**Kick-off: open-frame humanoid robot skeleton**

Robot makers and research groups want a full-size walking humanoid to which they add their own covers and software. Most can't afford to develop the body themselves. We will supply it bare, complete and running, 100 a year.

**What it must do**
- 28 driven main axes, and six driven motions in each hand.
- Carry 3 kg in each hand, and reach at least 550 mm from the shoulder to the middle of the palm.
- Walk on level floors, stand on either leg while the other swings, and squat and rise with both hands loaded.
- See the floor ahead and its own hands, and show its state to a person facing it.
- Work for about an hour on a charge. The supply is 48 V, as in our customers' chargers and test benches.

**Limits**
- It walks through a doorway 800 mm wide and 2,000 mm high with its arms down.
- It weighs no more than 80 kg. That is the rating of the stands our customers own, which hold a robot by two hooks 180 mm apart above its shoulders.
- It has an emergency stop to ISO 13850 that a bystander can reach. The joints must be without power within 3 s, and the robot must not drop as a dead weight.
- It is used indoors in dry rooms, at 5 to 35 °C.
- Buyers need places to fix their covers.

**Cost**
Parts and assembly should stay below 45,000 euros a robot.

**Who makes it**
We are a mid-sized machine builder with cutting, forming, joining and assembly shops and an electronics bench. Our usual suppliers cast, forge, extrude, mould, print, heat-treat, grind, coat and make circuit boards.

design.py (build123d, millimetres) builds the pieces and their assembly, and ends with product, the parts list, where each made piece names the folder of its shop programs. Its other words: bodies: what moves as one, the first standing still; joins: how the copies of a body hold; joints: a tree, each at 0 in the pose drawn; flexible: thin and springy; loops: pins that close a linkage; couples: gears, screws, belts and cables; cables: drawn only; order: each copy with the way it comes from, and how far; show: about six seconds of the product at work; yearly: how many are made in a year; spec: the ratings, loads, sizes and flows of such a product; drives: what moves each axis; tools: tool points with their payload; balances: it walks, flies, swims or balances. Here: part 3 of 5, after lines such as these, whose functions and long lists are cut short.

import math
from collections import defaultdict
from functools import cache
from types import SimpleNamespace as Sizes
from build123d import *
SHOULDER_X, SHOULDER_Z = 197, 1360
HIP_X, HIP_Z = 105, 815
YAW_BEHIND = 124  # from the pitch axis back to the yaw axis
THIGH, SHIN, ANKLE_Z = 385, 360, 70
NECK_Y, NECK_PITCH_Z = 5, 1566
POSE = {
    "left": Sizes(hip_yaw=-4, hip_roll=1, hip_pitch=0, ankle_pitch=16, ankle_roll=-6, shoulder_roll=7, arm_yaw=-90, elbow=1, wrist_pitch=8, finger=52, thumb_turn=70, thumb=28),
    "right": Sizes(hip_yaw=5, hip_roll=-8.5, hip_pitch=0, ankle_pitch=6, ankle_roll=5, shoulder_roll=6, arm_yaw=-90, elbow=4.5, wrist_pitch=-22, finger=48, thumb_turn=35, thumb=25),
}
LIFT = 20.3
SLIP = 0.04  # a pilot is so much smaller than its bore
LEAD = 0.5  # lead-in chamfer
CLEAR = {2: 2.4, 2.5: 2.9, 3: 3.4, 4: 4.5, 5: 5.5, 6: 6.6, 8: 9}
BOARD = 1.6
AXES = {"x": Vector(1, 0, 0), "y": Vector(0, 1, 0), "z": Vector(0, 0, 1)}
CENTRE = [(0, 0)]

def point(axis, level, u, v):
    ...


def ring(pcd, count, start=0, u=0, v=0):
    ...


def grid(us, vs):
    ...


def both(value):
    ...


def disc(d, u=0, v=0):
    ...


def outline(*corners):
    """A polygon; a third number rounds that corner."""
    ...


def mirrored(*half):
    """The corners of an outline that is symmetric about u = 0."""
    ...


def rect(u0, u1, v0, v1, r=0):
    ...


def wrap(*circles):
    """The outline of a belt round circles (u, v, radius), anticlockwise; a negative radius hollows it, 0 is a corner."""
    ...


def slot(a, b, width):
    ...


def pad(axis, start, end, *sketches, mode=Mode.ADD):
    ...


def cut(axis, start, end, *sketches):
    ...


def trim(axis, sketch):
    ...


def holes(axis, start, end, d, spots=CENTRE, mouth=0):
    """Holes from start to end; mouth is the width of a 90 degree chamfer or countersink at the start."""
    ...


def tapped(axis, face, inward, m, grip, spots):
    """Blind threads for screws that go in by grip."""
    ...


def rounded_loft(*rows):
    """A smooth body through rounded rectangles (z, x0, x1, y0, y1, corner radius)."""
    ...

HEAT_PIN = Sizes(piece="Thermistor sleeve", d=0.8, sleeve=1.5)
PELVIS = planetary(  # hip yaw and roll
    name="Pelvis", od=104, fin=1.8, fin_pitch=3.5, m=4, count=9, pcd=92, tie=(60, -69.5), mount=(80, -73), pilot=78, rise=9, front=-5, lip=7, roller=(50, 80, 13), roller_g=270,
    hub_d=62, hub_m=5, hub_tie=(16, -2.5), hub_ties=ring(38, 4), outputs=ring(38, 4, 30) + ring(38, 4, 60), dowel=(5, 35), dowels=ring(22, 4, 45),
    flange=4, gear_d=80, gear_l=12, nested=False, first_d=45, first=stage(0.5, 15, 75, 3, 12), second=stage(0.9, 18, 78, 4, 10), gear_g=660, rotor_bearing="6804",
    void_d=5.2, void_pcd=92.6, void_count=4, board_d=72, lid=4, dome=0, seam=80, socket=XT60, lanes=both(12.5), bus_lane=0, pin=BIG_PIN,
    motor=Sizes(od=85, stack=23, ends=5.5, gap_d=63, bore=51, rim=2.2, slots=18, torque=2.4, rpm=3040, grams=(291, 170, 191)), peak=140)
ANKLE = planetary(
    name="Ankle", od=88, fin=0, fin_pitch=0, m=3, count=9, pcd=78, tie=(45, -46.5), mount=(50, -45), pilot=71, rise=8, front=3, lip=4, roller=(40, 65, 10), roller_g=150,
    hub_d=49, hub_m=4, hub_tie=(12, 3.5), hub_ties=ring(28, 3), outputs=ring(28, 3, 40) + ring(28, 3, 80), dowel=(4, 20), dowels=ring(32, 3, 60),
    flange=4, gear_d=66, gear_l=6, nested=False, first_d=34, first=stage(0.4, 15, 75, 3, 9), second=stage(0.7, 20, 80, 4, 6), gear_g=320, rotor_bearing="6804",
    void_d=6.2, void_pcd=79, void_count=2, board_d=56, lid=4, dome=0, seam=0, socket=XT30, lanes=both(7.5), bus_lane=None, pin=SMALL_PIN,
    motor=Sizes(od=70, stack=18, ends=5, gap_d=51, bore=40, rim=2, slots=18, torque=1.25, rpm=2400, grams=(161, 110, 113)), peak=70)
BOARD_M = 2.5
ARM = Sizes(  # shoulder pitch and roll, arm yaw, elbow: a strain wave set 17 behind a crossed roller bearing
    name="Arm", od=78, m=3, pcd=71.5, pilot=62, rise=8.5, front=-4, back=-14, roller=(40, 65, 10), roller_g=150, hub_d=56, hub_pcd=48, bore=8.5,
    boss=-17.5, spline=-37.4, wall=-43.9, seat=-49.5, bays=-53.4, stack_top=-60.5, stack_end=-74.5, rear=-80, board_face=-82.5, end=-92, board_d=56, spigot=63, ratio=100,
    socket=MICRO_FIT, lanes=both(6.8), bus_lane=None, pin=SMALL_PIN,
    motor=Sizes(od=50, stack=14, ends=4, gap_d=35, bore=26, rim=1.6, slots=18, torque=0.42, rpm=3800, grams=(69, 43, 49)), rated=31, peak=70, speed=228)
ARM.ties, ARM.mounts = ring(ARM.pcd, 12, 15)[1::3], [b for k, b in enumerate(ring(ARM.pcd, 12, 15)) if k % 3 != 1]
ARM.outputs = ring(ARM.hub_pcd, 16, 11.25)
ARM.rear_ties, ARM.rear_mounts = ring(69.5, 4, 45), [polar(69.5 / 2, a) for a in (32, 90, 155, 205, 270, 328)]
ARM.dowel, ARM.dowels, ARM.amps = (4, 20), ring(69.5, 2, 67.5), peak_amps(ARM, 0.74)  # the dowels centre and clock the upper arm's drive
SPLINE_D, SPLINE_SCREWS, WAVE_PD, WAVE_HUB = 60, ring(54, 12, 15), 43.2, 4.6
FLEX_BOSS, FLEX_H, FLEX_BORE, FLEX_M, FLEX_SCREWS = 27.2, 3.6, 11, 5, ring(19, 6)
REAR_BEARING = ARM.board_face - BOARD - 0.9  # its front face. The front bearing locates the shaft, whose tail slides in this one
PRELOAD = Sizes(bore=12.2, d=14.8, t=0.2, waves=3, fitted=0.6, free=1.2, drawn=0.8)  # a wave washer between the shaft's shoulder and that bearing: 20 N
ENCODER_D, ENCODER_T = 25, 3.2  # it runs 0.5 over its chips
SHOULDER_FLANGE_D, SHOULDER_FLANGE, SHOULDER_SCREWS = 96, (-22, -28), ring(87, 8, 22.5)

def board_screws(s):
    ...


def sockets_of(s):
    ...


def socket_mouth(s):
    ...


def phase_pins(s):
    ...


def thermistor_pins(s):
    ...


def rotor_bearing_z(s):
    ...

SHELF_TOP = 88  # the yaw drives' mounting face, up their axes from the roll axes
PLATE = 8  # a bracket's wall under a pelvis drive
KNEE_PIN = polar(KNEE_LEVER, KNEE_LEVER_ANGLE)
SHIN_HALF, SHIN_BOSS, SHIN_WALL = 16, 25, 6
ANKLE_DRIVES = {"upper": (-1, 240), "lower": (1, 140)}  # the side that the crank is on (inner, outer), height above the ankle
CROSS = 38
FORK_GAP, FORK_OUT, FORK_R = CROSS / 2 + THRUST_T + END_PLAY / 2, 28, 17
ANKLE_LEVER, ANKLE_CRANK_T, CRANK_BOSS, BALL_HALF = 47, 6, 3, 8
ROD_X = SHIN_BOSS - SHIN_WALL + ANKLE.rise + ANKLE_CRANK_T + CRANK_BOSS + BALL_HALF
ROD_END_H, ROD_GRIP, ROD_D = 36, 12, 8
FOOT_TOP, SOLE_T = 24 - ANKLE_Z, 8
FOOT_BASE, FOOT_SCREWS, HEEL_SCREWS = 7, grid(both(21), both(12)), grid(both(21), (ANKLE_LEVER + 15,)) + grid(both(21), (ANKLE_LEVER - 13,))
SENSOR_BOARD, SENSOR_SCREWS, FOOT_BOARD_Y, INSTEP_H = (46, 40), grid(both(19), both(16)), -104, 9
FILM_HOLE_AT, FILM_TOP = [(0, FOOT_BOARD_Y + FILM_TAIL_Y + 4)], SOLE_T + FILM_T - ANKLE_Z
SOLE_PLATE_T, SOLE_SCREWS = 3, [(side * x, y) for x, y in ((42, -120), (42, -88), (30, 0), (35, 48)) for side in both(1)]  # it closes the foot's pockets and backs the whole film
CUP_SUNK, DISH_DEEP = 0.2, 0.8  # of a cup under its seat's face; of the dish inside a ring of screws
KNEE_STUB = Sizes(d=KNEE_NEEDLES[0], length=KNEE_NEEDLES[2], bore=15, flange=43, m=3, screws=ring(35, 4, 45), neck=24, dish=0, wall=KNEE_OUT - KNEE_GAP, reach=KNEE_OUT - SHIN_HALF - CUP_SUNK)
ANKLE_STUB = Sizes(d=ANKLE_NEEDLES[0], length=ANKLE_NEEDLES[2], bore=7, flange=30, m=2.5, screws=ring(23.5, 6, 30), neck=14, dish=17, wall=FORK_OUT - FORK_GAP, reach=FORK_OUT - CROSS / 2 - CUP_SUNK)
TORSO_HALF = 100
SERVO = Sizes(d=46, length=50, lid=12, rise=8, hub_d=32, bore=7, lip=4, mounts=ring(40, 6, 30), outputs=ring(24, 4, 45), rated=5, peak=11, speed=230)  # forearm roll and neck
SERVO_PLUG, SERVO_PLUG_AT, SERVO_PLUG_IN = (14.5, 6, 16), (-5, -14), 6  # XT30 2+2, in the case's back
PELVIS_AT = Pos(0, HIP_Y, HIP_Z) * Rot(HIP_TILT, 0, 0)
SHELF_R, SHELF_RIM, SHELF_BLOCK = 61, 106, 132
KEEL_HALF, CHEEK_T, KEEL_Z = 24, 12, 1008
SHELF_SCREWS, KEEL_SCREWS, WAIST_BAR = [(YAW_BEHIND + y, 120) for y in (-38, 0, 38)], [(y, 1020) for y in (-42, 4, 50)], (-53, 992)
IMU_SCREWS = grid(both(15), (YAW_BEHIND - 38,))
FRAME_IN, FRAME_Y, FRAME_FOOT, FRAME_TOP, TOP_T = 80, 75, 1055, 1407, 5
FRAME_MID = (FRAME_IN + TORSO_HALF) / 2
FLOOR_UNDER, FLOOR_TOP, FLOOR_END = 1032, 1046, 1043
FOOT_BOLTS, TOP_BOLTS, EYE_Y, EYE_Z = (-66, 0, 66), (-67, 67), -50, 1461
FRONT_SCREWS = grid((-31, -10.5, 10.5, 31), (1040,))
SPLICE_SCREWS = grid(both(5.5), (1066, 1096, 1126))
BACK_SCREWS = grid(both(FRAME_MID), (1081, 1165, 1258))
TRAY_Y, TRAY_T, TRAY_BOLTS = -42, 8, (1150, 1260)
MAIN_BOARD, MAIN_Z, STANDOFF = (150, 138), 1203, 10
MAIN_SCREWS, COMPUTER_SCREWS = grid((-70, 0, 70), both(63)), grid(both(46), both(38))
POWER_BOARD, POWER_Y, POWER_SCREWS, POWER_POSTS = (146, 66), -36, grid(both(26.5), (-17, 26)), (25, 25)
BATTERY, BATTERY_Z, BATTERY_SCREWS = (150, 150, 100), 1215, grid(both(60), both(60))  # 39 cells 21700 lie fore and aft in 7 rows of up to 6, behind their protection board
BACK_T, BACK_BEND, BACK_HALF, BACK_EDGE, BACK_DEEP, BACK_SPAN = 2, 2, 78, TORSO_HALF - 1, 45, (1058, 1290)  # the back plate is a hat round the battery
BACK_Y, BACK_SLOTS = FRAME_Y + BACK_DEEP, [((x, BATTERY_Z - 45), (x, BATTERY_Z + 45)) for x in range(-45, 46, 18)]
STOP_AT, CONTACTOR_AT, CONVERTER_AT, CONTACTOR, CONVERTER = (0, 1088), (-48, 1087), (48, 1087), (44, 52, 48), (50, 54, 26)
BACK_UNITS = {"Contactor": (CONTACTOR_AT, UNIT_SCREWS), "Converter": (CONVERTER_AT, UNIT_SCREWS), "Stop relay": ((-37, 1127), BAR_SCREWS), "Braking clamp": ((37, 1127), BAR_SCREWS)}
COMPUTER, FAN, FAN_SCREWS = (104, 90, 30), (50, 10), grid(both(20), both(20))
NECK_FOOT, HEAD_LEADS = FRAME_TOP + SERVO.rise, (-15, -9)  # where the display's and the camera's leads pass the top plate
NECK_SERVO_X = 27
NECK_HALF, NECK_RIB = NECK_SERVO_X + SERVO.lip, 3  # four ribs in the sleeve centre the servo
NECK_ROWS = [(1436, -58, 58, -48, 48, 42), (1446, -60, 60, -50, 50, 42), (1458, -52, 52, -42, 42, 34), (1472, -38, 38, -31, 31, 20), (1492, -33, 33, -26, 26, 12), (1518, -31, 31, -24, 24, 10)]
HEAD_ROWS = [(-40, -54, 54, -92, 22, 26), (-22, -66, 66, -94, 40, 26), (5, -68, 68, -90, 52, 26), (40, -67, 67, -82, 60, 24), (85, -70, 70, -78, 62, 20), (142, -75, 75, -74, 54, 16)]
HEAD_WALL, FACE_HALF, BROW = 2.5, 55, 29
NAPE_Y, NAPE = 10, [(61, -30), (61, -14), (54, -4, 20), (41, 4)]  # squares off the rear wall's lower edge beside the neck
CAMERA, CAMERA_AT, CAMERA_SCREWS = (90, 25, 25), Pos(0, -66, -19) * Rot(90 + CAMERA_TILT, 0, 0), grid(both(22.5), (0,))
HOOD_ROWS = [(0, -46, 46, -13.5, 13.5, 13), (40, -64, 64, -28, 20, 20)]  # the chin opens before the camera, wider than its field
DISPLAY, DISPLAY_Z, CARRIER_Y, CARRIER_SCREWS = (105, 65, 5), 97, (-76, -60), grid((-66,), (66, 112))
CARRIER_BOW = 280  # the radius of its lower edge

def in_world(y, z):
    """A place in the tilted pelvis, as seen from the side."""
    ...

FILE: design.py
def make_pelvis_shelf():
    """Carries both yaw drives in rimmed wells. Origin: between the hips, tilted with the yaw axes."""
    under, axes = SHELF_TOP - PLATE, [(side * HIP_X, YAW_BEHIND) for side in both(1)]
    with BuildPart() as shelf:
        pad("z", under, SHELF_RIM, slot(*axes, 2 * SHELF_R))
        pad("z", SHELF_RIM, SHELF_BLOCK, rect(*both(KEEL_HALF), YAW_BEHIND - 50, YAW_BEHIND + 50, 4))
        for x, y in axes:
            side = math.copysign(1, x)
            inner = KEEL_HALF + CHEEK_T + 3
            cut("z", SHELF_TOP, SHELF_RIM, wrap(*[(x, y, SHELF_R - 4), (side * (inner + 11), y + 46, 11), (side * (inner + 11), y - 46, 11)][::int(side)]))
            holes("z", SHELF_TOP, under, PELVIS.pilot, [(x, y)], mouth=LEAD)
            holes("z", SHELF_TOP, under, PELVIS.m, [(x - side * u, y + v) for u, v in PELVIS.mounts])
            tapped("x", side * KEEL_HALF, -side, 6, 8, SHELF_SCREWS)
        cut("z", under, SHELF_RIM - 4, rect(*both(33), YAW_BEHIND - 55, YAW_BEHIND + 55, 11))
        cut("z", under, SHELF_BLOCK, rect(*both(11), YAW_BEHIND - 28, YAW_BEHIND + 42, 10))  # the legs' cables
        tapped("z", SHELF_BLOCK, -1, 3, 4, IMU_SCREWS)
    return shelf.part


def make_waist_cheek():
    """Both sides share it: it is drawn about x = 0."""
    with BuildPart() as cheek:
        pad("x", *both(CHEEK_T / 2), outline((-62, FLOOR_UNDER), (-62, 976, 12), in_world(YAW_BEHIND - 58, SHELF_RIM), in_world(YAW_BEHIND + 58, SHELF_RIM), (96, 1016, 12), (68, FLOOR_UNDER)))
        cut("x", *both(CHEEK_T / 2), outline((-38, 1006, 7), (-38, 978, 7), (0, 958, 7), (22, 982, 7), (70, 1006, 3.5)))
        holes("x", *both(CHEEK_T / 2), CLEAR[6], KEEL_SCREWS + [in_world(*at) for at in SHELF_SCREWS])
        holes("x", *both(CHEEK_T / 2), CLEAR[5], [WAIST_BAR])
        tapped("y", -62, 1, 4, 3, grid((0,), (1022, 1007, 982)))  # for the covers
    return cheek.part


def make_waist_bar():
    with BuildPart() as bar:
        pad("x", *both(KEEL_HALF), rect(*both(8), *both(7), 2))
        for side in both(1):
            tapped("x", side * KEEL_HALF, -side, 5, 10, CENTRE)
    return bar.part


def make_torso_floor():
    with BuildPart() as floor:
        pad("y", *both(FRAME_Y), outline(*mirrored((40, FLOOR_UNDER, 20), (FRAME_IN - 2, FLOOR_END, 20), (TORSO_HALF, FLOOR_END), (TORSO_HALF, FRAME_FOOT), (FRAME_IN - 3, FRAME_FOOT, 20), (40, FLOOR_TOP, 20))))
        pad("z", KEEL_Z, FLOOR_UNDER, rect(*both(KEEL_HALF), -58, 66, 4))
        cut("z", KEEL_Z, FRAME_FOOT, rect(*both(11), 12, 58, 10), *[rect(side * 56 - 18, side * 56 + 18, -60, 64, 11) for side in both(1)])
        cut("z", KEEL_Z, FLOOR_TOP - 4, rect(*both(11), -52, 58, 10))
        holes("z", FLOOR_END, FRAME_FOOT, CLEAR[5], grid(both(FRAME_MID), FOOT_BOLTS))
        tapped("z", FLOOR_TOP, -1, 3, 6, [(u, v + POWER_Y) for u, v in POWER_SCREWS])
        tapped("y", -FRAME_Y, 1, 4, 8, FRONT_SCREWS)
        for side in both(1):
            tapped("x", side * KEEL_HALF, -side, 6, 8, KEEL_SCREWS)
    return floor.part


def make_front_plate():
    with BuildPart() as plate:
        pad("z", 0, 4, rect(*both(39), -17, 9, 2))
        holes("z", 0, 4, CLEAR[4], [(u, 0) for u, _ in FRONT_SCREWS])
        holes("z", 0, 4, CLEAR[3], grid((-11, 0, 11), (-11,)))  # for the belly cover
    return plate.part


def make_splice_plate():
    with BuildPart() as plate:
        pad("z", 0, 4, rect(*both(12), *both(44), 2))
        holes("z", 0, 4, CLEAR[3], [(u, v - SPLICE_SCREWS[1][1]) for u, v in SPLICE_SCREWS])
    return plate.part


def make_side_frame():
    """The left one; turned round it is the right one."""
    with BuildPart() as frame:
        pad("x", FRAME_IN, TORSO_HALF, rect(*both(FRAME_Y), FRAME_FOOT, FRAME_TOP))
        cut("x", FRAME_IN, TORSO_HALF, rect(*both(63), 1071, 1143, 11), rect(*both(63), 1157, 1253, 11), rect(*both(63), 1267, 1306, 11), *[slot((y, 1326), (y, 1372), 13) for y in both(57)])
        cut("x", FRAME_MID, TORSO_HALF, rect(*both(63), 1071, 1306, 11))
        cut("x", FRAME_IN, FRAME_MID, outline(*mirrored((63.5, 1312, 11), (63.5, 1385, 11), (42, 1385, 4), (42, 1403, 11))))
        holes("x", TORSO_HALF, FRAME_IN, ARM.od + SLIP, [(0, SHOULDER_Z)], mouth=LEAD)
        holes("x", TORSO_HALF, FRAME_MID, 4, [(u, v + SHOULDER_Z) for u, v in SHOULDER_SCREWS])
        holes("x", FRAME_MID, FRAME_IN, CLEAR[4], grid(both(TRAY_Y + TRAY_T / 2), TRAY_BOLTS))
        tapped("z", FRAME_FOOT, 1, 5, 8, grid((FRAME_MID,), FOOT_BOLTS))
        tapped("z", FRAME_TOP, -1, 4, 7, grid((FRAME_MID,), TOP_BOLTS))
        tapped("z", FRAME_TOP, -1, 8, 14, grid((FRAME_MID,), both(EYE_Y)))
        for side in both(1):
            y = side * FRAME_Y
            cut("y", y, y - side * 3, slot((FRAME_MID, 1174), (FRAME_MID, 1246), 11), slot((FRAME_MID, 1303), (FRAME_MID, 1312), 11))
            tapped("y", y, -side, 3, 4, [(FRAME_MID + u, v) for u, v in SPLICE_SCREWS] + grid((FRAME_MID,), (1328, 1342, 1356, 1374)))
            tapped("y", y, -side, 4, 6, [at for at in BACK_SCREWS if at[0] > 0])
            tapped("y", y - side * 3, -side, 3, 4, grid((FRAME_MID,), (1182, 1210, 1238)))
    return frame.part


def make_top_plate():
    with BuildPart() as plate:
        pad("z", 0, TOP_T, rect(*both(TORSO_HALF), *both(FRAME_Y), 3))
        cut("z", 0, TOP_T, *[rect(side * 56 - 20, side * 56 + 20, -60, 60, 10) for side in both(1)], rect(*both(24), 42, 62, 9))
        holes("z", 0, TOP_T, SERVO.hub_d + 2, [(0, NECK_Y)])
        holes("z", 0, TOP_T, CLEAR[2.5], [(u, v + NECK_Y) for u, v in SERVO.mounts])
        holes("z", 0, TOP_T, CLEAR[4], grid(both(FRAME_MID), TOP_BOLTS))
        holes("z", 0, TOP_T, CLEAR[8], grid(both(FRAME_MID), (EYE_Y,)))
    return plate.part


def make_eye_bolt():
    with BuildPart() as bolt:
        Torus(13.5, 3.5, rotation=(90, 0, 0))
        pad("z", -14, FRAME_TOP - 14 - EYE_Z, disc(8))
    return bolt.part


def make_chest_tray():
    """Ties the side frames together and carries the main board and the computer. Origin: its front face's middle."""
    with BuildPart() as tray:
        pad("z", -TRAY_T, 0, rect(*both(FRAME_IN), *both(70)))
        cut("z", -TRAY_T, 0, rect(*both(38), *both(52), 10), *[rect(side * 64 - 9, side * 64 + 9, -42, 42, 8) for side in both(1)])
        holes("z", 0, -TRAY_T, 3, MAIN_SCREWS)
        holes("z", 0, -TRAY_T, CLEAR[3], COMPUTER_SCREWS)
        for side in both(1):
            tapped("x", side * FRAME_IN, -side, 4, 6, [(z - MAIN_Z, -TRAY_T / 2) for z in TRAY_BOLTS])
    return tray.part


def back_holes():
    """Diameters and places in the hat's crown, seen from behind."""
    return [(CLEAR[5], [(u, v + BATTERY_Z) for u, v in BATTERY_SCREWS]), (CLEAR[4], [(x + u, z + v) for (x, z), screws in BACK_UNITS.values() for u, v in screws]), (STOP_D + 0.2, [STOP_AT])]


def make_back_plate():
    """Seen from behind, its flanges on z = 0."""
    t, r, edge = BACK_T, BACK_BEND, BACK_EDGE
    with BuildPart() as plate:
        pad("y", *BACK_SPAN, outline(*mirrored((BACK_HALF, BACK_DEEP + t, r + t), (BACK_HALF, t, r), (edge, t), (edge, 0), (BACK_HALF - t, 0, r + t), (BACK_HALF - t, BACK_DEEP, r))))
        holes("z", 0, t, CLEAR[4], BACK_SCREWS)
        for d, spots in back_holes():
            holes("z", BACK_DEEP, BACK_DEEP + t, d, spots)
        cut("z", BACK_DEEP, BACK_DEEP + t, *[slot(*ends, 8) for ends in BACK_SLOTS])
    return plate.part


def make_unit(size, m, screws, r=3):
    """A bought box that is screwed on by its underside."""
    with BuildPart() as unit:
        pad("z", 0, size[2], rect(*both(size[0] / 2), *both(size[1] / 2), r))
        if screws:
            holes("z", 0, 9, m, screws)
    return unit.part


def make_computer():
    with BuildPart() as computer:
        add(make_unit(COMPUTER, 3, COMPUTER_SCREWS))
        cut("z", 14, COMPUTER[2], *[rect(x - 2, x + 2, -50, 50) for x in range(-45, 46, 6)])
        pad("z", 14, COMPUTER[2], *[disc(7, *at) for at in FAN_SCREWS])
        holes("z", COMPUTER[2], COMPUTER[2] - 8, 3, FAN_SCREWS)
    return computer.part


def make_fan():
    """Its rotor is drawn standing, in one with the frame."""
    side, t = FAN
    with BuildPart() as fan:
        pad("z", 0, t, rect(*both(side / 2), *both(side / 2), 4) - disc(side - 2), disc(side / 2))
        pad("z", 0, 1.5, rect(*both(side / 2), -1, 1), rect(-1, 1, *both(side / 2)))
        with Locations((0, 0, t / 2 + 1)), PolarLocations(0.35 * side, 7):
            Box(0.23 * side, 9, 0.8, rotation=(35, 0, 0))
        holes("z", 0, t, CLEAR[3], FAN_SCREWS)
    return fan.part


def make_imu():
    with BuildPart() as imu:
        pad("z", 0, 2, rect(*both(19), *both(9), 2))
        pad("z", 2, 9, rect(*both(11), *both(9), 1))
        holes("z", 0, 2, CLEAR[3], [(u, 0) for u, _ in IMU_SCREWS])
    return imu.part


STOP_D = 16  # threaded body in the hole
STOP_COLLAR = 20  # collar diameter
STOP_COLLAR_H = 5  # collar height
STOP_HEAD = 30  # mushroom head diameter
STOP_HEAD_H = 14  # head height
STOP_RISE = 27  # head's top above the panel, without a key
STOP_TRAVEL = 4  # travel to the latch
STOP_KEY_D = 0  # lock barrel in the head, 0 for twist release
STOP_PANEL = 2  # panel thickness that it is drawn for
STOP_MAX_PANEL = 3.5  # thickest panel
STOP_NUT = 20  # fixing ring diameter
STOP_NUT_H = 4  # fixing ring height
STOP_DEEP = 28  # depth behind the panel's front, without solder tabs
STOP_BLOCK_W = 8.8  # width of one contact block
STOP_BLOCK_L = 17.8  # length of the contact blocks
STOP_BLOCKS = 2  # contact blocks side by side
STOP_SCREW = 0  # head of a terminal screw, turned from behind (0: solder tabs)
STOP_TERM_W = 2.8  # solder tab's width (0: screw terminals)
STOP_TERM_T = 0.5  # solder tab's thickness
STOP_TERM_L = 6  # solder tab's length


def make_stop_body():
    with BuildPart() as body:
        Cylinder(STOP_COLLAR / 2, STOP_COLLAR_H, align=(Align.CENTER, Align.CENTER, Align.MIN))
        fillet(body.edges().group_by(Axis.Z)[-1], 1.2)
        Cylinder(STOP_D / 2, STOP_MAX_PANEL + STOP_NUT_H + 2, rotation=(180, 0, 0), align=(Align.CENTER, Align.CENTER, Align.MIN))
        with Locations((0, 0, STOP_COLLAR_H)):
            Cylinder(0.41 * STOP_D + 0.15, 2 * STOP_TRAVEL + 2, mode=Mode.SUBTRACT)  # the head's stem slides here
    return body.part

def make_stop_head():
    with BuildPart() as head:
        with Locations((0, 0, STOP_RISE - STOP_HEAD_H / 2)):
            Cylinder(STOP_HEAD / 2, STOP_HEAD_H)
        fillet(head.edges().group_by(Axis.Z)[-1], 0.5 * STOP_HEAD_H)
        fillet(head.edges().group_by(Axis.Z)[0], 1.5)
        with Locations((0, 0, STOP_COLLAR_H - 0.8)):
            Cylinder(0.41 * STOP_D, STOP_RISE - STOP_COLLAR_H - 2, align=(Align.CENTER, Align.CENTER, Align.MIN))
        if STOP_KEY_D:
            with Locations((0, 0, STOP_RISE - 1)):
                Cylinder(STOP_KEY_D / 2, 5, align=(Align.CENTER, Align.CENTER, Align.MIN))
            with Locations((0, 0, STOP_RISE + 4)):
                Box(2, 0.55 * STOP_KEY_D, 6, mode=Mode.SUBTRACT)  # keyway
        else:
            with BuildSketch(Plane.XY.offset(STOP_RISE)):  # arrows that show the way to turn
                for a in (0, 120, 240):
                    SlotArc(CenterArc((0, 0), 0.19 * STOP_HEAD, a, 60), 0.035 * STOP_HEAD)
                    with Locations(Location((0.19 * STOP_HEAD * math.cos(math.radians(a)), 0.19 * STOP_HEAD * math.sin(math.radians(a)), 0), (0, 0, a + 30))):
                        RegularPolygon(0.07 * STOP_HEAD, 3)
            extrude(amount=-0.7, mode=Mode.SUBTRACT)
    return head.part


def make_stop_nut():
    with BuildPart() as nut:
        with Locations((0, 0, -STOP_PANEL - STOP_NUT_H / 2)):
            Cylinder(STOP_NUT / 2, STOP_NUT_H)
            with PolarLocations(STOP_NUT / 2, 12):
                Cylinder(0.05 * STOP_NUT, STOP_NUT_H, mode=Mode.SUBTRACT)
            Cylinder(STOP_D / 2, STOP_NUT_H, mode=Mode.SUBTRACT)
    return nut.part


def make_stop_contacts():
    top = -STOP_MAX_PANEL - STOP_NUT_H - 2
    with BuildPart() as contacts:
        with Locations((0, 0, top - 3)):
            Box(STOP_COLLAR, STOP_COLLAR, 6)  # coupling on the body's end
        fillet(contacts.edges().filter_by(Axis.Z), 2)
        with Locations((0, 0, (top - 6 - STOP_DEEP) / 2)):
            with GridLocations(STOP_BLOCK_W, 0, STOP_BLOCKS, 1):
                Box(STOP_BLOCK_W - 0.3, STOP_BLOCK_L, STOP_DEEP + top - 6)
        if STOP_SCREW:
            with GridLocations(STOP_BLOCK_W, STOP_BLOCK_L, STOP_BLOCKS, 2):
                with Locations((0, 0, 8 - STOP_DEEP)):
                    Box(4.5, 12, 4.5, mode=Mode.SUBTRACT)  # the wire goes in at the block's end
            with GridLocations(STOP_BLOCK_W, STOP_BLOCK_L - 10, STOP_BLOCKS, 2):
                with Locations((0, 0, -STOP_DEEP)):
                    Cylinder(STOP_SCREW / 2 + 0.5, 6, mode=Mode.SUBTRACT)
                with Locations((0, 0, 2.2 - STOP_DEEP)):
                    Cylinder(STOP_SCREW / 2, 2.4)  # terminal screw, sunk
                with Locations((0, 0, 1 - STOP_DEEP)):
                    Box(STOP_SCREW, 1, 1.6, mode=Mode.SUBTRACT)
        else:
            with Locations((0, 0, -STOP_DEEP - STOP_TERM_L / 2)):
                with GridLocations(STOP_BLOCK_W, STOP_BLOCK_L - 1.6 * STOP_TERM_W, STOP_BLOCKS, 2):
                    Box(STOP_TERM_W, STOP_TERM_T, STOP_TERM_L)
    return contacts.part


STANDOFF_M = 3  # both threads, major diameter
STANDOFF_PITCH = 0.5  # thread pitch
STANDOFF_STUD = 6  # stud length
STANDOFF_AF = 5.5  # width across flats
STANDOFF_DEPTH = 6  # female thread depth


def make_standoff(length):
    up, down = (Align.CENTER, Align.CENTER, Align.MIN), (Align.CENTER, Align.CENTER, Align.MAX)
    with BuildPart() as standoff:
        Cylinder(0.59 * STANDOFF_AF, length, align=up)
        chamfer(standoff.edges().filter_by(GeomType.CIRCLE), 0.08 * STANDOFF_AF)  # turned ends, which cut the hexagon's corners
        with BuildSketch():
            RegularPolygon(STANDOFF_AF / 2, 6, major_radius=False, rotation=30)
        extrude(amount=length, mode=Mode.INTERSECT)
        with Locations((0, 0, length)):
            Cylinder(STANDOFF_M / 2, STANDOFF_DEPTH, align=down, mode=Mode.SUBTRACT)  # female thread, at its major diameter
        Cylinder(STANDOFF_M / 2 - 0.65 * STANDOFF_PITCH, 1.5 * STANDOFF_PITCH, align=down)  # undercut
        with Locations((0, 0, -1.5 * STANDOFF_PITCH)):
            Cylinder(STANDOFF_M / 2, STANDOFF_STUD - 1.5 * STANDOFF_PITCH, align=down)  # stud
        chamfer(standoff.edges().group_by(Axis.Z)[0], 0.6 * STANDOFF_PITCH)
    return standoff.part


def make_board(size, screws, pins=()):
    with BuildPart() as board:
        pad("z", 0, BOARD, rect(*both(size[0] / 2), *both(size[1] / 2), 2))
        holes("z", 0, BOARD, 3.2, screws)
        for d, spots in pins:
            holes("z", 0, BOARD, d, spots)
    return board.part


def make_neck():
    """A flared collar on the yaw servo's hub, with a window, and a sleeve for the pitch servo. Origin: on the yaw axis."""
    with BuildPart() as neck:
        add(rounded_loft(*NECK_ROWS))
        pad("x", *both(21), outline((-20, 1514), (-26, 1514), (-38, 1464), (-20, 1464)))  # a raised frame round the window
        add(rounded_loft(*[(z, x0 + t, x1 - t, y0 + t, y1 - t, r - t) for (z, x0, x1, y0, y1, r), t in zip(NECK_ROWS, (3, 3, 4, 4))]), mode=Mode.SUBTRACT)
        pad("z", NECK_FOOT, NECK_FOOT + 3, disc(SERVO.hub_d + 1))
        pad("z", NECK_FOOT + 3, NECK_ROWS[3][0] + 1, rect(*both(16.5), *both(16.5), 7))
        pad("x", *both(NECK_HALF - 0.5), wrap((0, NECK_PITCH_Z, SERVO.d / 2 + 4), (-20, 1508, 0), (20, 1508, 0)))
        pad("x", NECK_SERVO_X, NECK_HALF, disc(SERVO.d + 4, 0, NECK_PITCH_Z))
        cut("z", NECK_FOOT + 6, NECK_PITCH_Z + 40, rect(*both(13), *both(13), 4))
        cut("z", NECK_ROWS[3][0] + 12, NECK_PITCH_Z - 29, rect(*both(27), *both(18), 8))
        cut("y", -60, 60, rect(*both(14), 1473, 1502, 3))
        holes("z", NECK_FOOT, NECK_FOOT + 6, 9)
        holes("z", NECK_FOOT, NECK_FOOT + 6, CLEAR[3], SERVO.outputs)
        holes("x", -NECK_HALF, NECK_SERVO_X, SERVO.d + 0.5, [(0, NECK_PITCH_Z)])
        pad("x", NECK_SERVO_X - 20, NECK_SERVO_X, *[disc(NECK_RIB, *at) for at in ring(SERVO.d + NECK_RIB, 4, 45, 0, NECK_PITCH_Z)])
        holes("x", NECK_HALF, NECK_SERVO_X, SERVO.hub_d + 2, [(0, NECK_PITCH_Z)])
        holes("x", NECK_HALF, NECK_SERVO_X, CLEAR[2.5], [(u, v + NECK_PITCH_Z) for u, v in SERVO.mounts])
    return neck.part


def make_head_frame():
    """Two cheeks that rise to horns, a chin that hoods the camera, and a wall on the pitch servo's hub. Origin: the pitch axis."""
    t, hub = HEAD_WALL, NECK_SERVO_X + SERVO.rise
    with BuildPart() as room:
        add(rounded_loft(*[(z, x0 + t, x1 - t, y0 + t, y1 - t, r - t) for z, x0, x1, y0, y1, r in HEAD_ROWS]))
        trim("x", outline((-51, -50), (80, -50), (80, 150), (-64, 150), (-64, BROW - 1), (-90, -19.5), (-51, -30)))
        add(CAMERA_AT * Solid.extrude(Pos(0, 0, -3 - CAMERA[2]) * camera_outline(7), (0, 0, 4 + CAMERA[2])), mode=Mode.SUBTRACT)  # the camera's well
        add(CAMERA_AT * rounded_loft(*[(z, x0 - t, x1 + t, y0 - t, y1 + t, r + t) for z, x0, x1, y0, y1, r in HOOD_ROWS]), mode=Mode.SUBTRACT)
        for side in both(1):
            cut("x", side * FACE_HALF, side * 80, *[disc(12, *at) for at in CARRIER_SCREWS])
    with BuildPart() as head:
        add(rounded_loft(*HEAD_ROWS))
        trim("x", outline((-96, -21, 6), (-50, -33.5, 8), (28, -24, 30), (66, 20), (66, 96, 30), (-40, 141), (-80, 128, 6), (-80, 60), (-100, 60)))
        add(room.part, mode=Mode.SUBTRACT)
        cut("y", -100, -50, rect(*both(FACE_HALF), BROW, 160, 5))
        cut("y", 0, 80, rect(*both(44), -60, 8, 12), rect(*both(FACE_HALF), 44, 160, 10))
        cut("y", NAPE_Y, 80, outline(*mirrored(*NAPE)))
        cut("y", -100, 80, outline((-80, 146), (-58, 124), (58, 124), (80, 146)))
        add(rounded_loft((-14, -42, 42, -130, -92, 6), (BROW + 1, -FACE_HALF + 1, FACE_HALF - 1, -130, -68, 6)), mode=Mode.SUBTRACT)  # the chin's sloping deck
        pad("x", -3, 3, outline((-93, -11), (-76, BROW - 4), (-69, BROW - 4), (-88, -11)))
        cut("y", -100, -60, *[slot((x, 80), (x, 92), 5) for x in both(FACE_HALF + 6)])
        pad("x", hub, hub + 6, wrap((0, 0, 22), (-54, -12, 0), (-56, -27, 0)))
        pad("x", hub + 6, 65, disc(42))
        for side in both(1):
            holes("x", side * 80, side * (FACE_HALF + 4), 7, CARRIER_SCREWS)
            holes("x", side * 80, side * FACE_HALF, CLEAR[3], CARRIER_SCREWS)
        holes("x", 80, hub + 6, 34)
        holes("x", hub, hub + 6, 9)
        holes("x", hub, hub + 6, CLEAR[3], SERVO.outputs)
        add(CAMERA_AT * Solid.extrude(Pos(0, 0, -CAMERA[2]) * camera_outline(0.3), (0, 0, CAMERA[2] + 1)), mode=Mode.SUBTRACT)
        add(CAMERA_AT * rounded_loft(*HOOD_ROWS), mode=Mode.SUBTRACT)
        for opening in (rect(-44, -29, -9, 9, 4), rect(-16, 16, -9, 9, 4), *[disc(CLEAR[3], *at) for at in CAMERA_SCREWS]):
            add(CAMERA_AT * Solid.extrude(Pos(0, 0, -3.5 - CAMERA[2]) * opening, (0, 0, 4)), mode=Mode.SUBTRACT)
    return head.part


def camera_outline(play=0):
    reach = (CAMERA[0] - CAMERA[1]) / 2
    return slot((-reach, 0), (reach, 0), CAMERA[1] + play)


def make_depth_camera():
    with BuildPart() as camera:
        pad("z", -CAMERA[2], 0, camera_outline())
        cut("z", -0.6, 0, camera_outline(-3))
        holes("z", -CAMERA[2], 4 - CAMERA[2], 3, CAMERA_SCREWS)
    return camera.part


def make_camera_window():
    with BuildPart() as window:
        pad("z", -0.6, 0, camera_outline(-3))
        holes("z", 0, -0.3, 8, grid((-32, -8, 18, 32), (0,)))
    return window.part


def make_display_carrier():
    (front, back), (w, h, t) = CARRIER_Y, DISPLAY
    with BuildPart() as carrier:
        pad("x", *both(FACE_HALF), outline((front, DISPLAY_Z + h / 2 + 2, 1), (front, DISPLAY_Z - h / 2 - 16, 2), (back, DISPLAY_Z - h / 2 - 19), (back, DISPLAY_Z + h / 2 + 2, 1)))
        trim("y", disc(2 * CARRIER_BOW, 0, DISPLAY_Z - h / 2 - 18 + CARRIER_BOW))
        cut("y", front, front + t, rect(*both(w / 2 + 0.3), DISPLAY_Z - h / 2 - 0.3, DISPLAY_Z + h / 2 + 0.3))
        cut("y", front, back, rect(*both(40), DISPLAY_Z - 24, DISPLAY_Z + 24, 6))
        cut("y", front + t + 2.5, back, rect(*both(FACE_HALF - 12), DISPLAY_Z - h / 2 - 8, DISPLAY_Z + h / 2 - 0.5, 4))
        for side in both(1):
            holes("x", side * FACE_HALF, side * (FACE_HALF - 11), 2.3, CARRIER_SCREWS)
    return carrier.part


# ---------------------------------------------------------------- putting it together
PLACES, BODIES = defaultdict(list), defaultdict(list, torso=[])
JOINTS, JOINS, DRIVES, COUPLES, LOOPS, ORDER, TOOLS, CABLES = [], [], [], [], [], [], [], []
FRAMES, SOCKETS = {}, {}  # where the links and the drives' sockets lie, for the cables
X, Y, Z = AXES.values()
HUNG = Pos(0, 0, LIFT)


def along(frame, way):
    return [round(c, 6) for c in (frame * Pos(way)).position - frame.position]


def spot(frame, *at):
    return [round(c, 4) for c in (HUNG * frame * Pos(*at or (0, 0, 0))).position]


def facing(at, z, x=None):
    return Location(Plane(at, x_dir=x, z_dir=z))


def on(frame, axis, level, outward, spots):
    """Places on a face of a piece, their z pointing out of it."""
    return [frame * facing(point(axis, level, *at), AXES[axis] * outward) for at in spots]


def copy(piece, at, body):
    PLACES[piece].append(HUNG * at)
    BODIES[body].append(name := f"{piece}-{len(PLACES[piece])}")
    return name


def join(a, b, how):
    JOINS.append([a, b, how])


class Group:
    """A stretch of the order of assembly. Pieces come along a direction of the frame that is named with it."""

    def __init__(self, name):
        self.name, self.steps = name, []

    def step(self, copies, frame=None, way=None, travel=110):
        """travel: how far, or a pair of that and a second move that leads out of a narrow place."""
        if isinstance(travel, tuple):
            self.steps.append({"put": list(copies), "path": [along(frame, way * travel[0]), list(travel[1])]})
        else:
            self.steps.append({"put": list(copies), **({"from": along(frame, way), "travel": travel} if frame else {})})
        return copies

    def put(self, piece, at, body, way=None, frame=None, travel=110):
        """way: in the piece's own frame, unless another is given; the first piece has none."""
        return self.step([copy(piece, at, body)], way and (frame or at), way, travel)[0]

    def screws(self, m, length, places, body, kind="Cap", then=None):
        name = f"Tapping screw {m:g}x{length:g}" if kind == "Tapping" else f"{kind} screw M{m:g}x{length:g}"
        return self.step([copy(name, at, body) for at in places], places[0], Z, (length + 26, then) if then else length + 3)

    def washers(self, m, places, body):
        """Under heads that bear on nylon. Gives the places of the screws."""
        self.step([copy(f"Washer M{m:g}", at, body) for at in places], places[0], Z, 8)
        return [at * Pos(0, 0, 0.5) for at in places]

    def bushes(self, piece, places, body, wall):
        for at in places:
            join(self.put(piece, at, body, Z, travel=10), wall, "press")

    def dowels(self, size, places, body, seat, travel=35, bonded_in=None):
        for pin in self.step([copy("Dowel {}x{}".format(*size), at, body) for at in places], places[0], Z, travel):
            join(pin, seat, "press")
            if bonded_in:
                join(pin, bonded_in, "glue")

    def bearing(self, size, at, inner, outer, way, travel=20):
        return self.step([copy(f"Bearing {size} inner", at, inner), copy(f"Bearing {size} outer", at, outer)], at, way, travel)

    def take(self, group, frame=None, way=None, travel=110):
        ORDER.append({"group": group.name, "steps": group.steps})
        self.step(["@" + group.name], frame, way, travel)


def hinge(name, on_body, body, frame, axis, span=None, angle=0):
    JOINTS.append({"name": name, "type": "hinge", "on": on_body, "moves": body, "at": spot(frame), "axis": along(frame, axis), **({"range": [end - angle for end in span]} if span else {})})
    FRAMES[body] = frame * Location((0, 0, 0), tuple(axis), angle)
    return FRAMES[body]


def drive(joint, by, rated, peak, speed, **more):
    DRIVES.append({"joint": joint, "by": list(by), "rated": rated, "peak": peak, "speed": speed, **more})


def rotor_of(joint, at, fixed, ratio, between):
    axis = next(j["axis"] for j in JOINTS if j["name"] == joint)
    JOINTS.append({"name": f"{joint} rotor", "type": "hinge", "on": fixed, "moves": f"{joint} rotor", "at": spot(at), "axis": axis})
    COUPLES.append({"follows": f"{joint} rotor", "drive": joint, "ratio": ratio, "between": between, "unit": True})


def fit_stator(unit, s, at, fixed, housing):
    stack = at * Pos(0, 0, s.stack_end)
    stator, _ = unit.step([copy(f"{s.name} stator", stack, fixed), copy(f"{s.name} windings", stack, fixed)], at, -Z)
    join(stator, housing, "glue")
    return stator


def fit_cover(lid, joint, s, at, fixed):
    """The driver board with its sockets and the sleeves for the motor's and the thermistor's pins, in the rear cover."""
    seat, card = s.board_face - BOARD, Group(f"{joint} driver")
    board, mouth = card.put(f"{s.name} driver board", at * Pos(0, 0, seat), fixed), at * Pos(socket_mouth(s), 0, seat)
    parts = card.step([copy(kind.piece, mouth * Pos(0, y, 0) * Rot(180, 0, 0), fixed) for kind, y in sockets_of(s)], at, -Z, 10)
    for pin, spots in ((s.pin, phase_pins(s)), (HEAT_PIN, thermistor_pins(s))):
        parts += card.step([copy(pin.piece, place, fixed) for place in on(at, "z", s.board_face, 1, spots)], at, Z, 10)
    JOINS.extend([part, board, "solder"] for part in parts)
    lid.take(card, at, Z)
    lid.screws(BOARD_M, 5, on(at, "z", s.board_face, 1, board_screws(s)), fixed)
    SOCKETS[joint] = fixed, mouth, s


def planetary_drive(joint, s, at, fixed, hub_at, turning, steadied=False):
    """Builds one aside. at, hub_at: the frames of its housing and of its hub. Gives the group and the motor's two parts."""
    n, rotor, unit, spinner = s.name, f"{joint} rotor", Group(f"{joint} drive"), Group(f"{joint} spinner")
    cap, race = unit.put(f"{n} drive cap", at, fixed), at * Pos(0, 0, s.back)
    inner, _ = unit.step([copy(f"{n} roller inner", race, turning), copy(f"{n} roller outer", race, fixed)], at, -Z)
    join(hub := unit.put(f"{n} drive hub", hub_at, turning, Z), inner, "press")
    case, carrier, sun = unit.step([copy(f"{n} gear case", at, fixed), copy(f"{n} gear carrier", hub_at, turning), copy(f"{n} gear sun", at, rotor)], at, -Z)
    unit.screws(s.hub_m, s.hub_tie[0], on(hub_at, "z", s.hub_tie[1], 1, s.hub_ties), turning)
    unit.dowels(s.dowel, on(hub_at, "z", s.back - 1, 1, s.dowels), turning, hub, bonded_in=carrier)
    cup = spinner.put(f"{n} rotor cup", at, rotor)
    magnets = spinner.put(f"{n} rotor", at * Pos(0, 0, s.stack_end), rotor, Z)
    inner, outer = spinner.bearing(s.rotor_bearing, at * Pos(0, 0, rotor_bearing_z(s)), fixed, rotor, Z, 50)
    JOINS.extend([[magnets, cup, "glue"], [outer, cup, "press"], [inner, case, "glue"], [sun, cup, "glue"]])
    unit.take(spinner, at, -Z)  # the turning outer ring is pressed in on the bench; the standing inner one slides onto the reducer's neck, with retaining compound
    join(unit.put("Encoder magnet", at * Pos(0, 0, s.cup_end - 1.5), rotor, -Z), sun, "glue")
    shell = Group(f"{joint} housing")  # the stator is bonded in a jig that clocks its pins to the screw holes
    stator = fit_stator(shell, s, at, fixed, shell.put(f"{n} drive housing", at, fixed))
    unit.take(shell, at, -Z)
    lid = Group(f"{joint} cover")
    lid.put("Pitch drive cover" if steadied else f"{n} drive cover", at, fixed)
    fit_cover(lid, joint, s, at, fixed)
    unit.take(lid, at, -Z)
    unit.screws(s.m, s.tie[0], on(at, "z", s.tie[1], -1, s.ties), fixed)
    rotor_of(joint, at, fixed, s.ratio, [sun, carrier])
    return unit, (stator, magnets)


def mount(group, unit, s, at, fixed, then=None):
    group.take(unit, at, -Z, (s.rise + 7, then) if then else 110)
    group.screws(s.m, s.mount[0], on(at, "z", s.mount[1], -1, s.mounts), fixed, then=then)


def arm_drive(joint, at, fixed, hub_at, turning, housing="Arm drive housing", cover="Arm drive cover"):
    s, rotor, unit, spinner, output = ARM, f"{joint} rotor", Group(f"{joint} drive"), Group(f"{joint} spinner"), Group(f"{joint} output")
    case = unit.put(housing, at, fixed)
    front, seated = unit.bearing("6901", at * Pos(0, 0, s.seat - 6), rotor, fixed, -Z, 40)  # with retaining compound
    stator = fit_stator(unit, s, at, fixed, case)
    shaft = spinner.put("Arm motor shaft", at, rotor)
    magnets = spinner.put("Arm rotor", at * Pos(0, 0, s.stack_end), rotor, -Z)
    join(spinner.put("Encoder ring", at * Pos(0, 0, s.stack_end - 2.5 - ENCODER_T), rotor, -Z), shaft, "glue")
    unit.take(spinner, at, -Z)  # the bearing's inner ring is backed from the front while the shaft is pressed in
    unit.put("Circular spline", at, fixed, Z)
    unit.screws(3, 12, on(at, "z", s.spline, 1, SPLINE_SCREWS), fixed)
    wave = unit.put("Wave generator", at, rotor, Z)
    unit.put("Shaft circlip", at * Pos(0, 0, s.spline), rotor, Z, travel=10)
    hub, race = output.put("Arm drive hub", hub_at, turning), at * Pos(0, 0, s.back)
    inner, _ = output.step([copy("Arm roller inner", race, turning), copy("Arm roller outer", race, fixed)], at, -Z)
    output.put("Arm hub washer", hub_at, turning, -Z)
    flexspline = output.put("Flexspline", hub_at, turning, -Z)
    output.screws(FLEX_M, 14, on(hub_at, "z", s.boss - FLEX_H, -1, FLEX_SCREWS), turning)
    unit.take(output, at, Z)
    unit.put("Arm drive cap", at, fixed, Z)
    unit.screws(s.m, 10, on(at, "z", 0, 1, s.ties), fixed, "Sunk")
    lid, seat = Group(f"{joint} cover"), 4 if cover == "Shoulder drive cover" else 8
    back = lid.put(cover, at, fixed)
    _, rear = lid.bearing("6801", at * Pos(0, 0, REAR_BEARING - 5), rotor, fixed, Z, 30)
    fit_cover(lid, joint, s, at, fixed)
    unit.put("Wave washer", at * Pos(0, 0, REAR_BEARING + PRELOAD.fitted / 2), rotor, -Z, travel=10)
    unit.take(lid, at, -Z)
    unit.screws(s.m, seat + 8, on(at, "z", s.rear - seat, -1, s.rear_ties), fixed)
    join(unit.put("Long cable tube" if cover == "Roll drive cover" else "Cable tube", hub_at, turning, Z, travel=120), hub, "glue")
    JOINS.extend([[magnets, shaft, "glue"], [front, shaft, "press"], [seated, case, "press"], [wave, shaft, "glue"], [inner, hub, "press"], [rear, back, "press"]])
    rotor_of(joint, at, fixed, -s.ratio, [wave, flexspline])
    drive(joint, (stator, magnets), s.rated, s.peak, s.speed)
    return unit, back


def servo(group, joint, at, fixed, hub_at, turning, plug="Servo plug"):
    case, output = group.step([copy("Servo case", at, fixed), copy("Servo output", hub_at, turning)], at, -Z, 80)
    drive(joint, (case, output), SERVO.rated, SERVO.peak, SERVO.speed)
    FRAMES[f"{joint} plug"] = at * Pos(*SERVO_PLUG_AT, SERVO_PLUG_IN - SERVO.length) * Rot(180, 0, 0)
    join(group.put(plug, FRAMES[f"{joint} plug"], fixed, Z, travel=15), case, "press")


def fit_stubs(group, name, s, frame, axis, half, body):
    """The two flanged journals of a fork."""
    for side in both(1):
        at = frame * facing(AXES[axis] * side * half, AXES[axis] * side, Z)
        group.put(name, at, body, Z, travel=30)
        group.screws(s.m, 12 if s.m == 3 else 10, on(at, "z", 2.5, 1, s.screws), body)


def fit_needles(group, name, s, frame, axis, half, seat, body):
    """The two needle bearings of an axis, each with its thrust washer."""
    for side in both(1):
        face = frame * facing(AXES[axis] * side * half, AXES[axis] * side)
        join(group.put(f"{name} bearing", face * Pos(0, 0, -CUP_SUNK - s.length), body, Z, travel=20), seat, "press")
        join(group.put(f"{name} washer", face, body, Z, travel=10), seat, "glue")


def root(error, low, high):
    """Where error passes zero, by halving."""
    for _ in range(50):
        middle = (low + high) / 2
        low, high = (middle, high) if (error(middle) > 0) == (error(low) > 0) else (low, middle)
    return middle


def fit_foot(side, foot):
    group, body = Group(f"{side} foot"), f"{side} foot"
    frame = group.put("Foot plate", foot, body)
    join(plate := group.put("Sole plate", foot * Pos(0, 0, FILM_TOP), body, -Z), frame, "glue")
    group.screws(3, 10, on(foot, "z", FILM_TOP, -1, SOLE_SCREWS), body, "Sunk")
    join(film := group.put("Load film", foot * Pos(0, 0, SOLE_T - ANKLE_Z), body, -Z), plate, "glue")
    join(group.put("Sole", foot * Pos(0, 0, -ANKLE_Z), body, -Z), film, "glue")
    group.put("Instep", foot * Pos(0, 0, FOOT_TOP), body, Z)
    group.put("Foot board", board := foot * Pos(0, FOOT_BOARD_Y, FOOT_TOP + INSTEP_H), body, Z)
    group.screws(BOARD_M, 16, on(board, "z", BOARD, 1, SENSOR_SCREWS), body)
    group.put("Foot fork", foot, body, Z)
    group.screws(5, 16, on(foot, "z", FOOT_TOP + FOOT_BASE, 1, FOOT_SCREWS), body)
    return group


def fit_lower_leg(side, s, thigh, crank, link):
    """Shin, ankle and foot, with the knee link."""
    pose, group, name = POSE[side], Group(f"{side} lower leg"), lambda part: f"{side} {part}"
    shin = hinge(name("knee"), name("thigh"), name("shin"), thigh * Pos(0, 0, -THIGH), X, (0, 130))
    cross = hinge(name("ankle pitch"), name("shin"), name("ankle cross"), shin * Pos(0, 0, -SHIN), -X, (-40, 40), pose.ankle_pitch)
    foot = hinge(name("ankle roll"), name("ankle cross"), name("foot"), cross, -s * Y, (-20, 20), pose.ankle_roll)
    frame = group.put(f"{side.title()} shin", shin, name("shin"))
    FRAMES[name("shin tie")] = shin * facing((-s * SHIN_HALF, -19, -284), -s * X, -Z)
    join(group.put("Small cable tie", FRAMES[name("shin tie")], name("shin"), Z, travel=15), frame, "glue")
    fit_needles(group, "Knee", KNEE_STUB, shin, "x", SHIN_HALF, frame, name("shin"))
    tie = Group(name("knee link"))
    bar = tie.put("Knee link", link, name("knee link"))
    for z in (0, -THIGH):
        join(tie.put("Link bush", link * facing((0, 0, z), X), name("knee link"), Z), bar, "press")
    group.take(tie, shin, Z)
    join(group.put("Link pin", shin * facing((-SHIN_HALF, *KNEE_PIN), X), name("shin"), Z), frame, "press")
    LOOPS.append({"between": [name("knee link"), name("shin")], "at": spot(shin, 0, *KNEE_PIN), "axis": along(shin, X)})

    shoe, block = fit_foot(side, foot), Group(name("cross"))
    cube = block.put("Ankle cross", cross, name("ankle cross"))
    for axis in "xy":
        fit_needles(block, "Ankle", ANKLE_STUB, cross, axis, CROSS / 2, cube, name("ankle cross"))
    shoe.take(block, foot, Z)
    fit_stubs(shoe, "Ankle journal", ANKLE_STUB, foot, "y", FORK_OUT, name("foot"))
    shoe.put("Heel post", foot, name("foot"), Y)
    shoe.screws(5, 16, on(foot, "z", FOOT_TOP + FOOT_BASE, 1, HEEL_SCREWS), name("foot"))
    group.take(shoe, shin, -Z)
    fit_stubs(group, "Ankle journal", ANKLE_STUB, shin * Pos(0, 0, -SHIN), "x", FORK_OUT, name("shin"))

    cranks, motors = [], []
    for which, (out, height) in ANKLE_DRIVES.items():
        way, axle, joint = s * out, shin * Pos(0, 0, height - SHIN), name(f"{which} ankle crank")
        heel = foot * Pos(way * ROD_X, ANKLE_LEVER, 0)
        angle = root(lambda a: (heel.position - (axle * Rot(a, 0, 0) * Pos(way * ROD_X, ANKLE_LEVER, 0)).position).length - height, -60, 60)
        lever, face = hinge(joint, name("shin"), joint, axle, X, angle=angle), facing((way * (SHIN_BOSS - SHIN_WALL), 0, 0), way * X, -Y)
        unit, motor = planetary_drive(joint, ANKLE, axle * face, name("shin"), lever * face, joint)
        mount(group, unit, ANKLE, axle * face, name("shin"))
        cranks.append((which, way, height, joint, lever, lever * face * Pos(0, 0, ANKLE.rise), heel))
        motors.append(motor)
    drive(name("ankle pitch"), motors[0], 2 * ANKLE.rated, 2 * ANKLE.peak, ANKLE.speed, **{"with": name("ankle roll")})
    drive(name("ankle roll"), motors[1], round(2 * ANKLE.rated * ROD_X / ANKLE_LEVER), round(2 * ANKLE.peak * ROD_X / ANKLE_LEVER), ANKLE.speed, **{"with": name("ankle pitch")})

    for which, way, height, joint, lever, plate, heel in cranks:
        group.put("Ankle crank", plate, joint, Z)
        group.screws(ANKLE.hub_m, 14, on(plate, "z", ANKLE_CRANK_T, 1, ANKLE.outputs), joint)
        top, body, rod = lever * Pos(way * ROD_X, ANKLE_LEVER, 0), name(f"{which} rod"), Group(name(f"{which} rod"))
        up = (top.position - heel.position).normalized()
        middle = facing((top.position + heel.position) / 2, up, up.cross(Vector(along(shin, Y))).normalized())
        rod.put("Long push rod" if which == "upper" else "Short push rod", middle, body)
        for end, ball, owner in ((middle, top, joint), (middle * Rot(0, 180, 0), heel, name("foot"))):
            rod.put("Jam nut", end * Pos(0, 0, height / 2 - ROD_END_H - 4), body, Z, travel=25)
            rod.step([copy("Rod end eye", end * Pos(0, 0, height / 2), body), copy("Rod end ball", ball * facing((0, 0, 0), X), owner)], end, Z, 25)
        group.take(rod, shin, way * X, 60)
        group.screws(8, 25, on(top, "x", way * BALL_HALF, way, CENTRE), joint, "Button")
        group.screws(8, 25, on(heel, "x", way * BALL_HALF, way, CENTRE), name("foot"), "Button")
        JOINTS.append({"name": body, "type": "ball", "on": joint, "moves": body, "at": spot(top), "axis": along(middle, Z)})
        LOOPS.append({"between": [body, name("foot")], "type": "ball", "at": spot(heel), "axis": along(middle, Z)})
    return group


def fit_hip_yaw(robot, side, s):
    joint, body, axle = f"{side} hip yaw", f"{side} yoke", PELVIS_AT * Pos(s * HIP_X, YAW_BEHIND, 0)
    yoke, at = hinge(joint, "torso", body, axle, s * Z, (-45, 45), POSE[side].hip_yaw), axle * facing((0, 0, SHELF_TOP), -Z, -s * X)
    unit, motor = planetary_drive(joint, PELVIS, at, "torso", yoke * facing((0, 0, SHELF_TOP), -Z, X), body)
    drive(joint, motor, PELVIS.rated, PELVIS.peak, PELVIS.speed)
    mount(robot, unit, PELVIS, at, "torso")
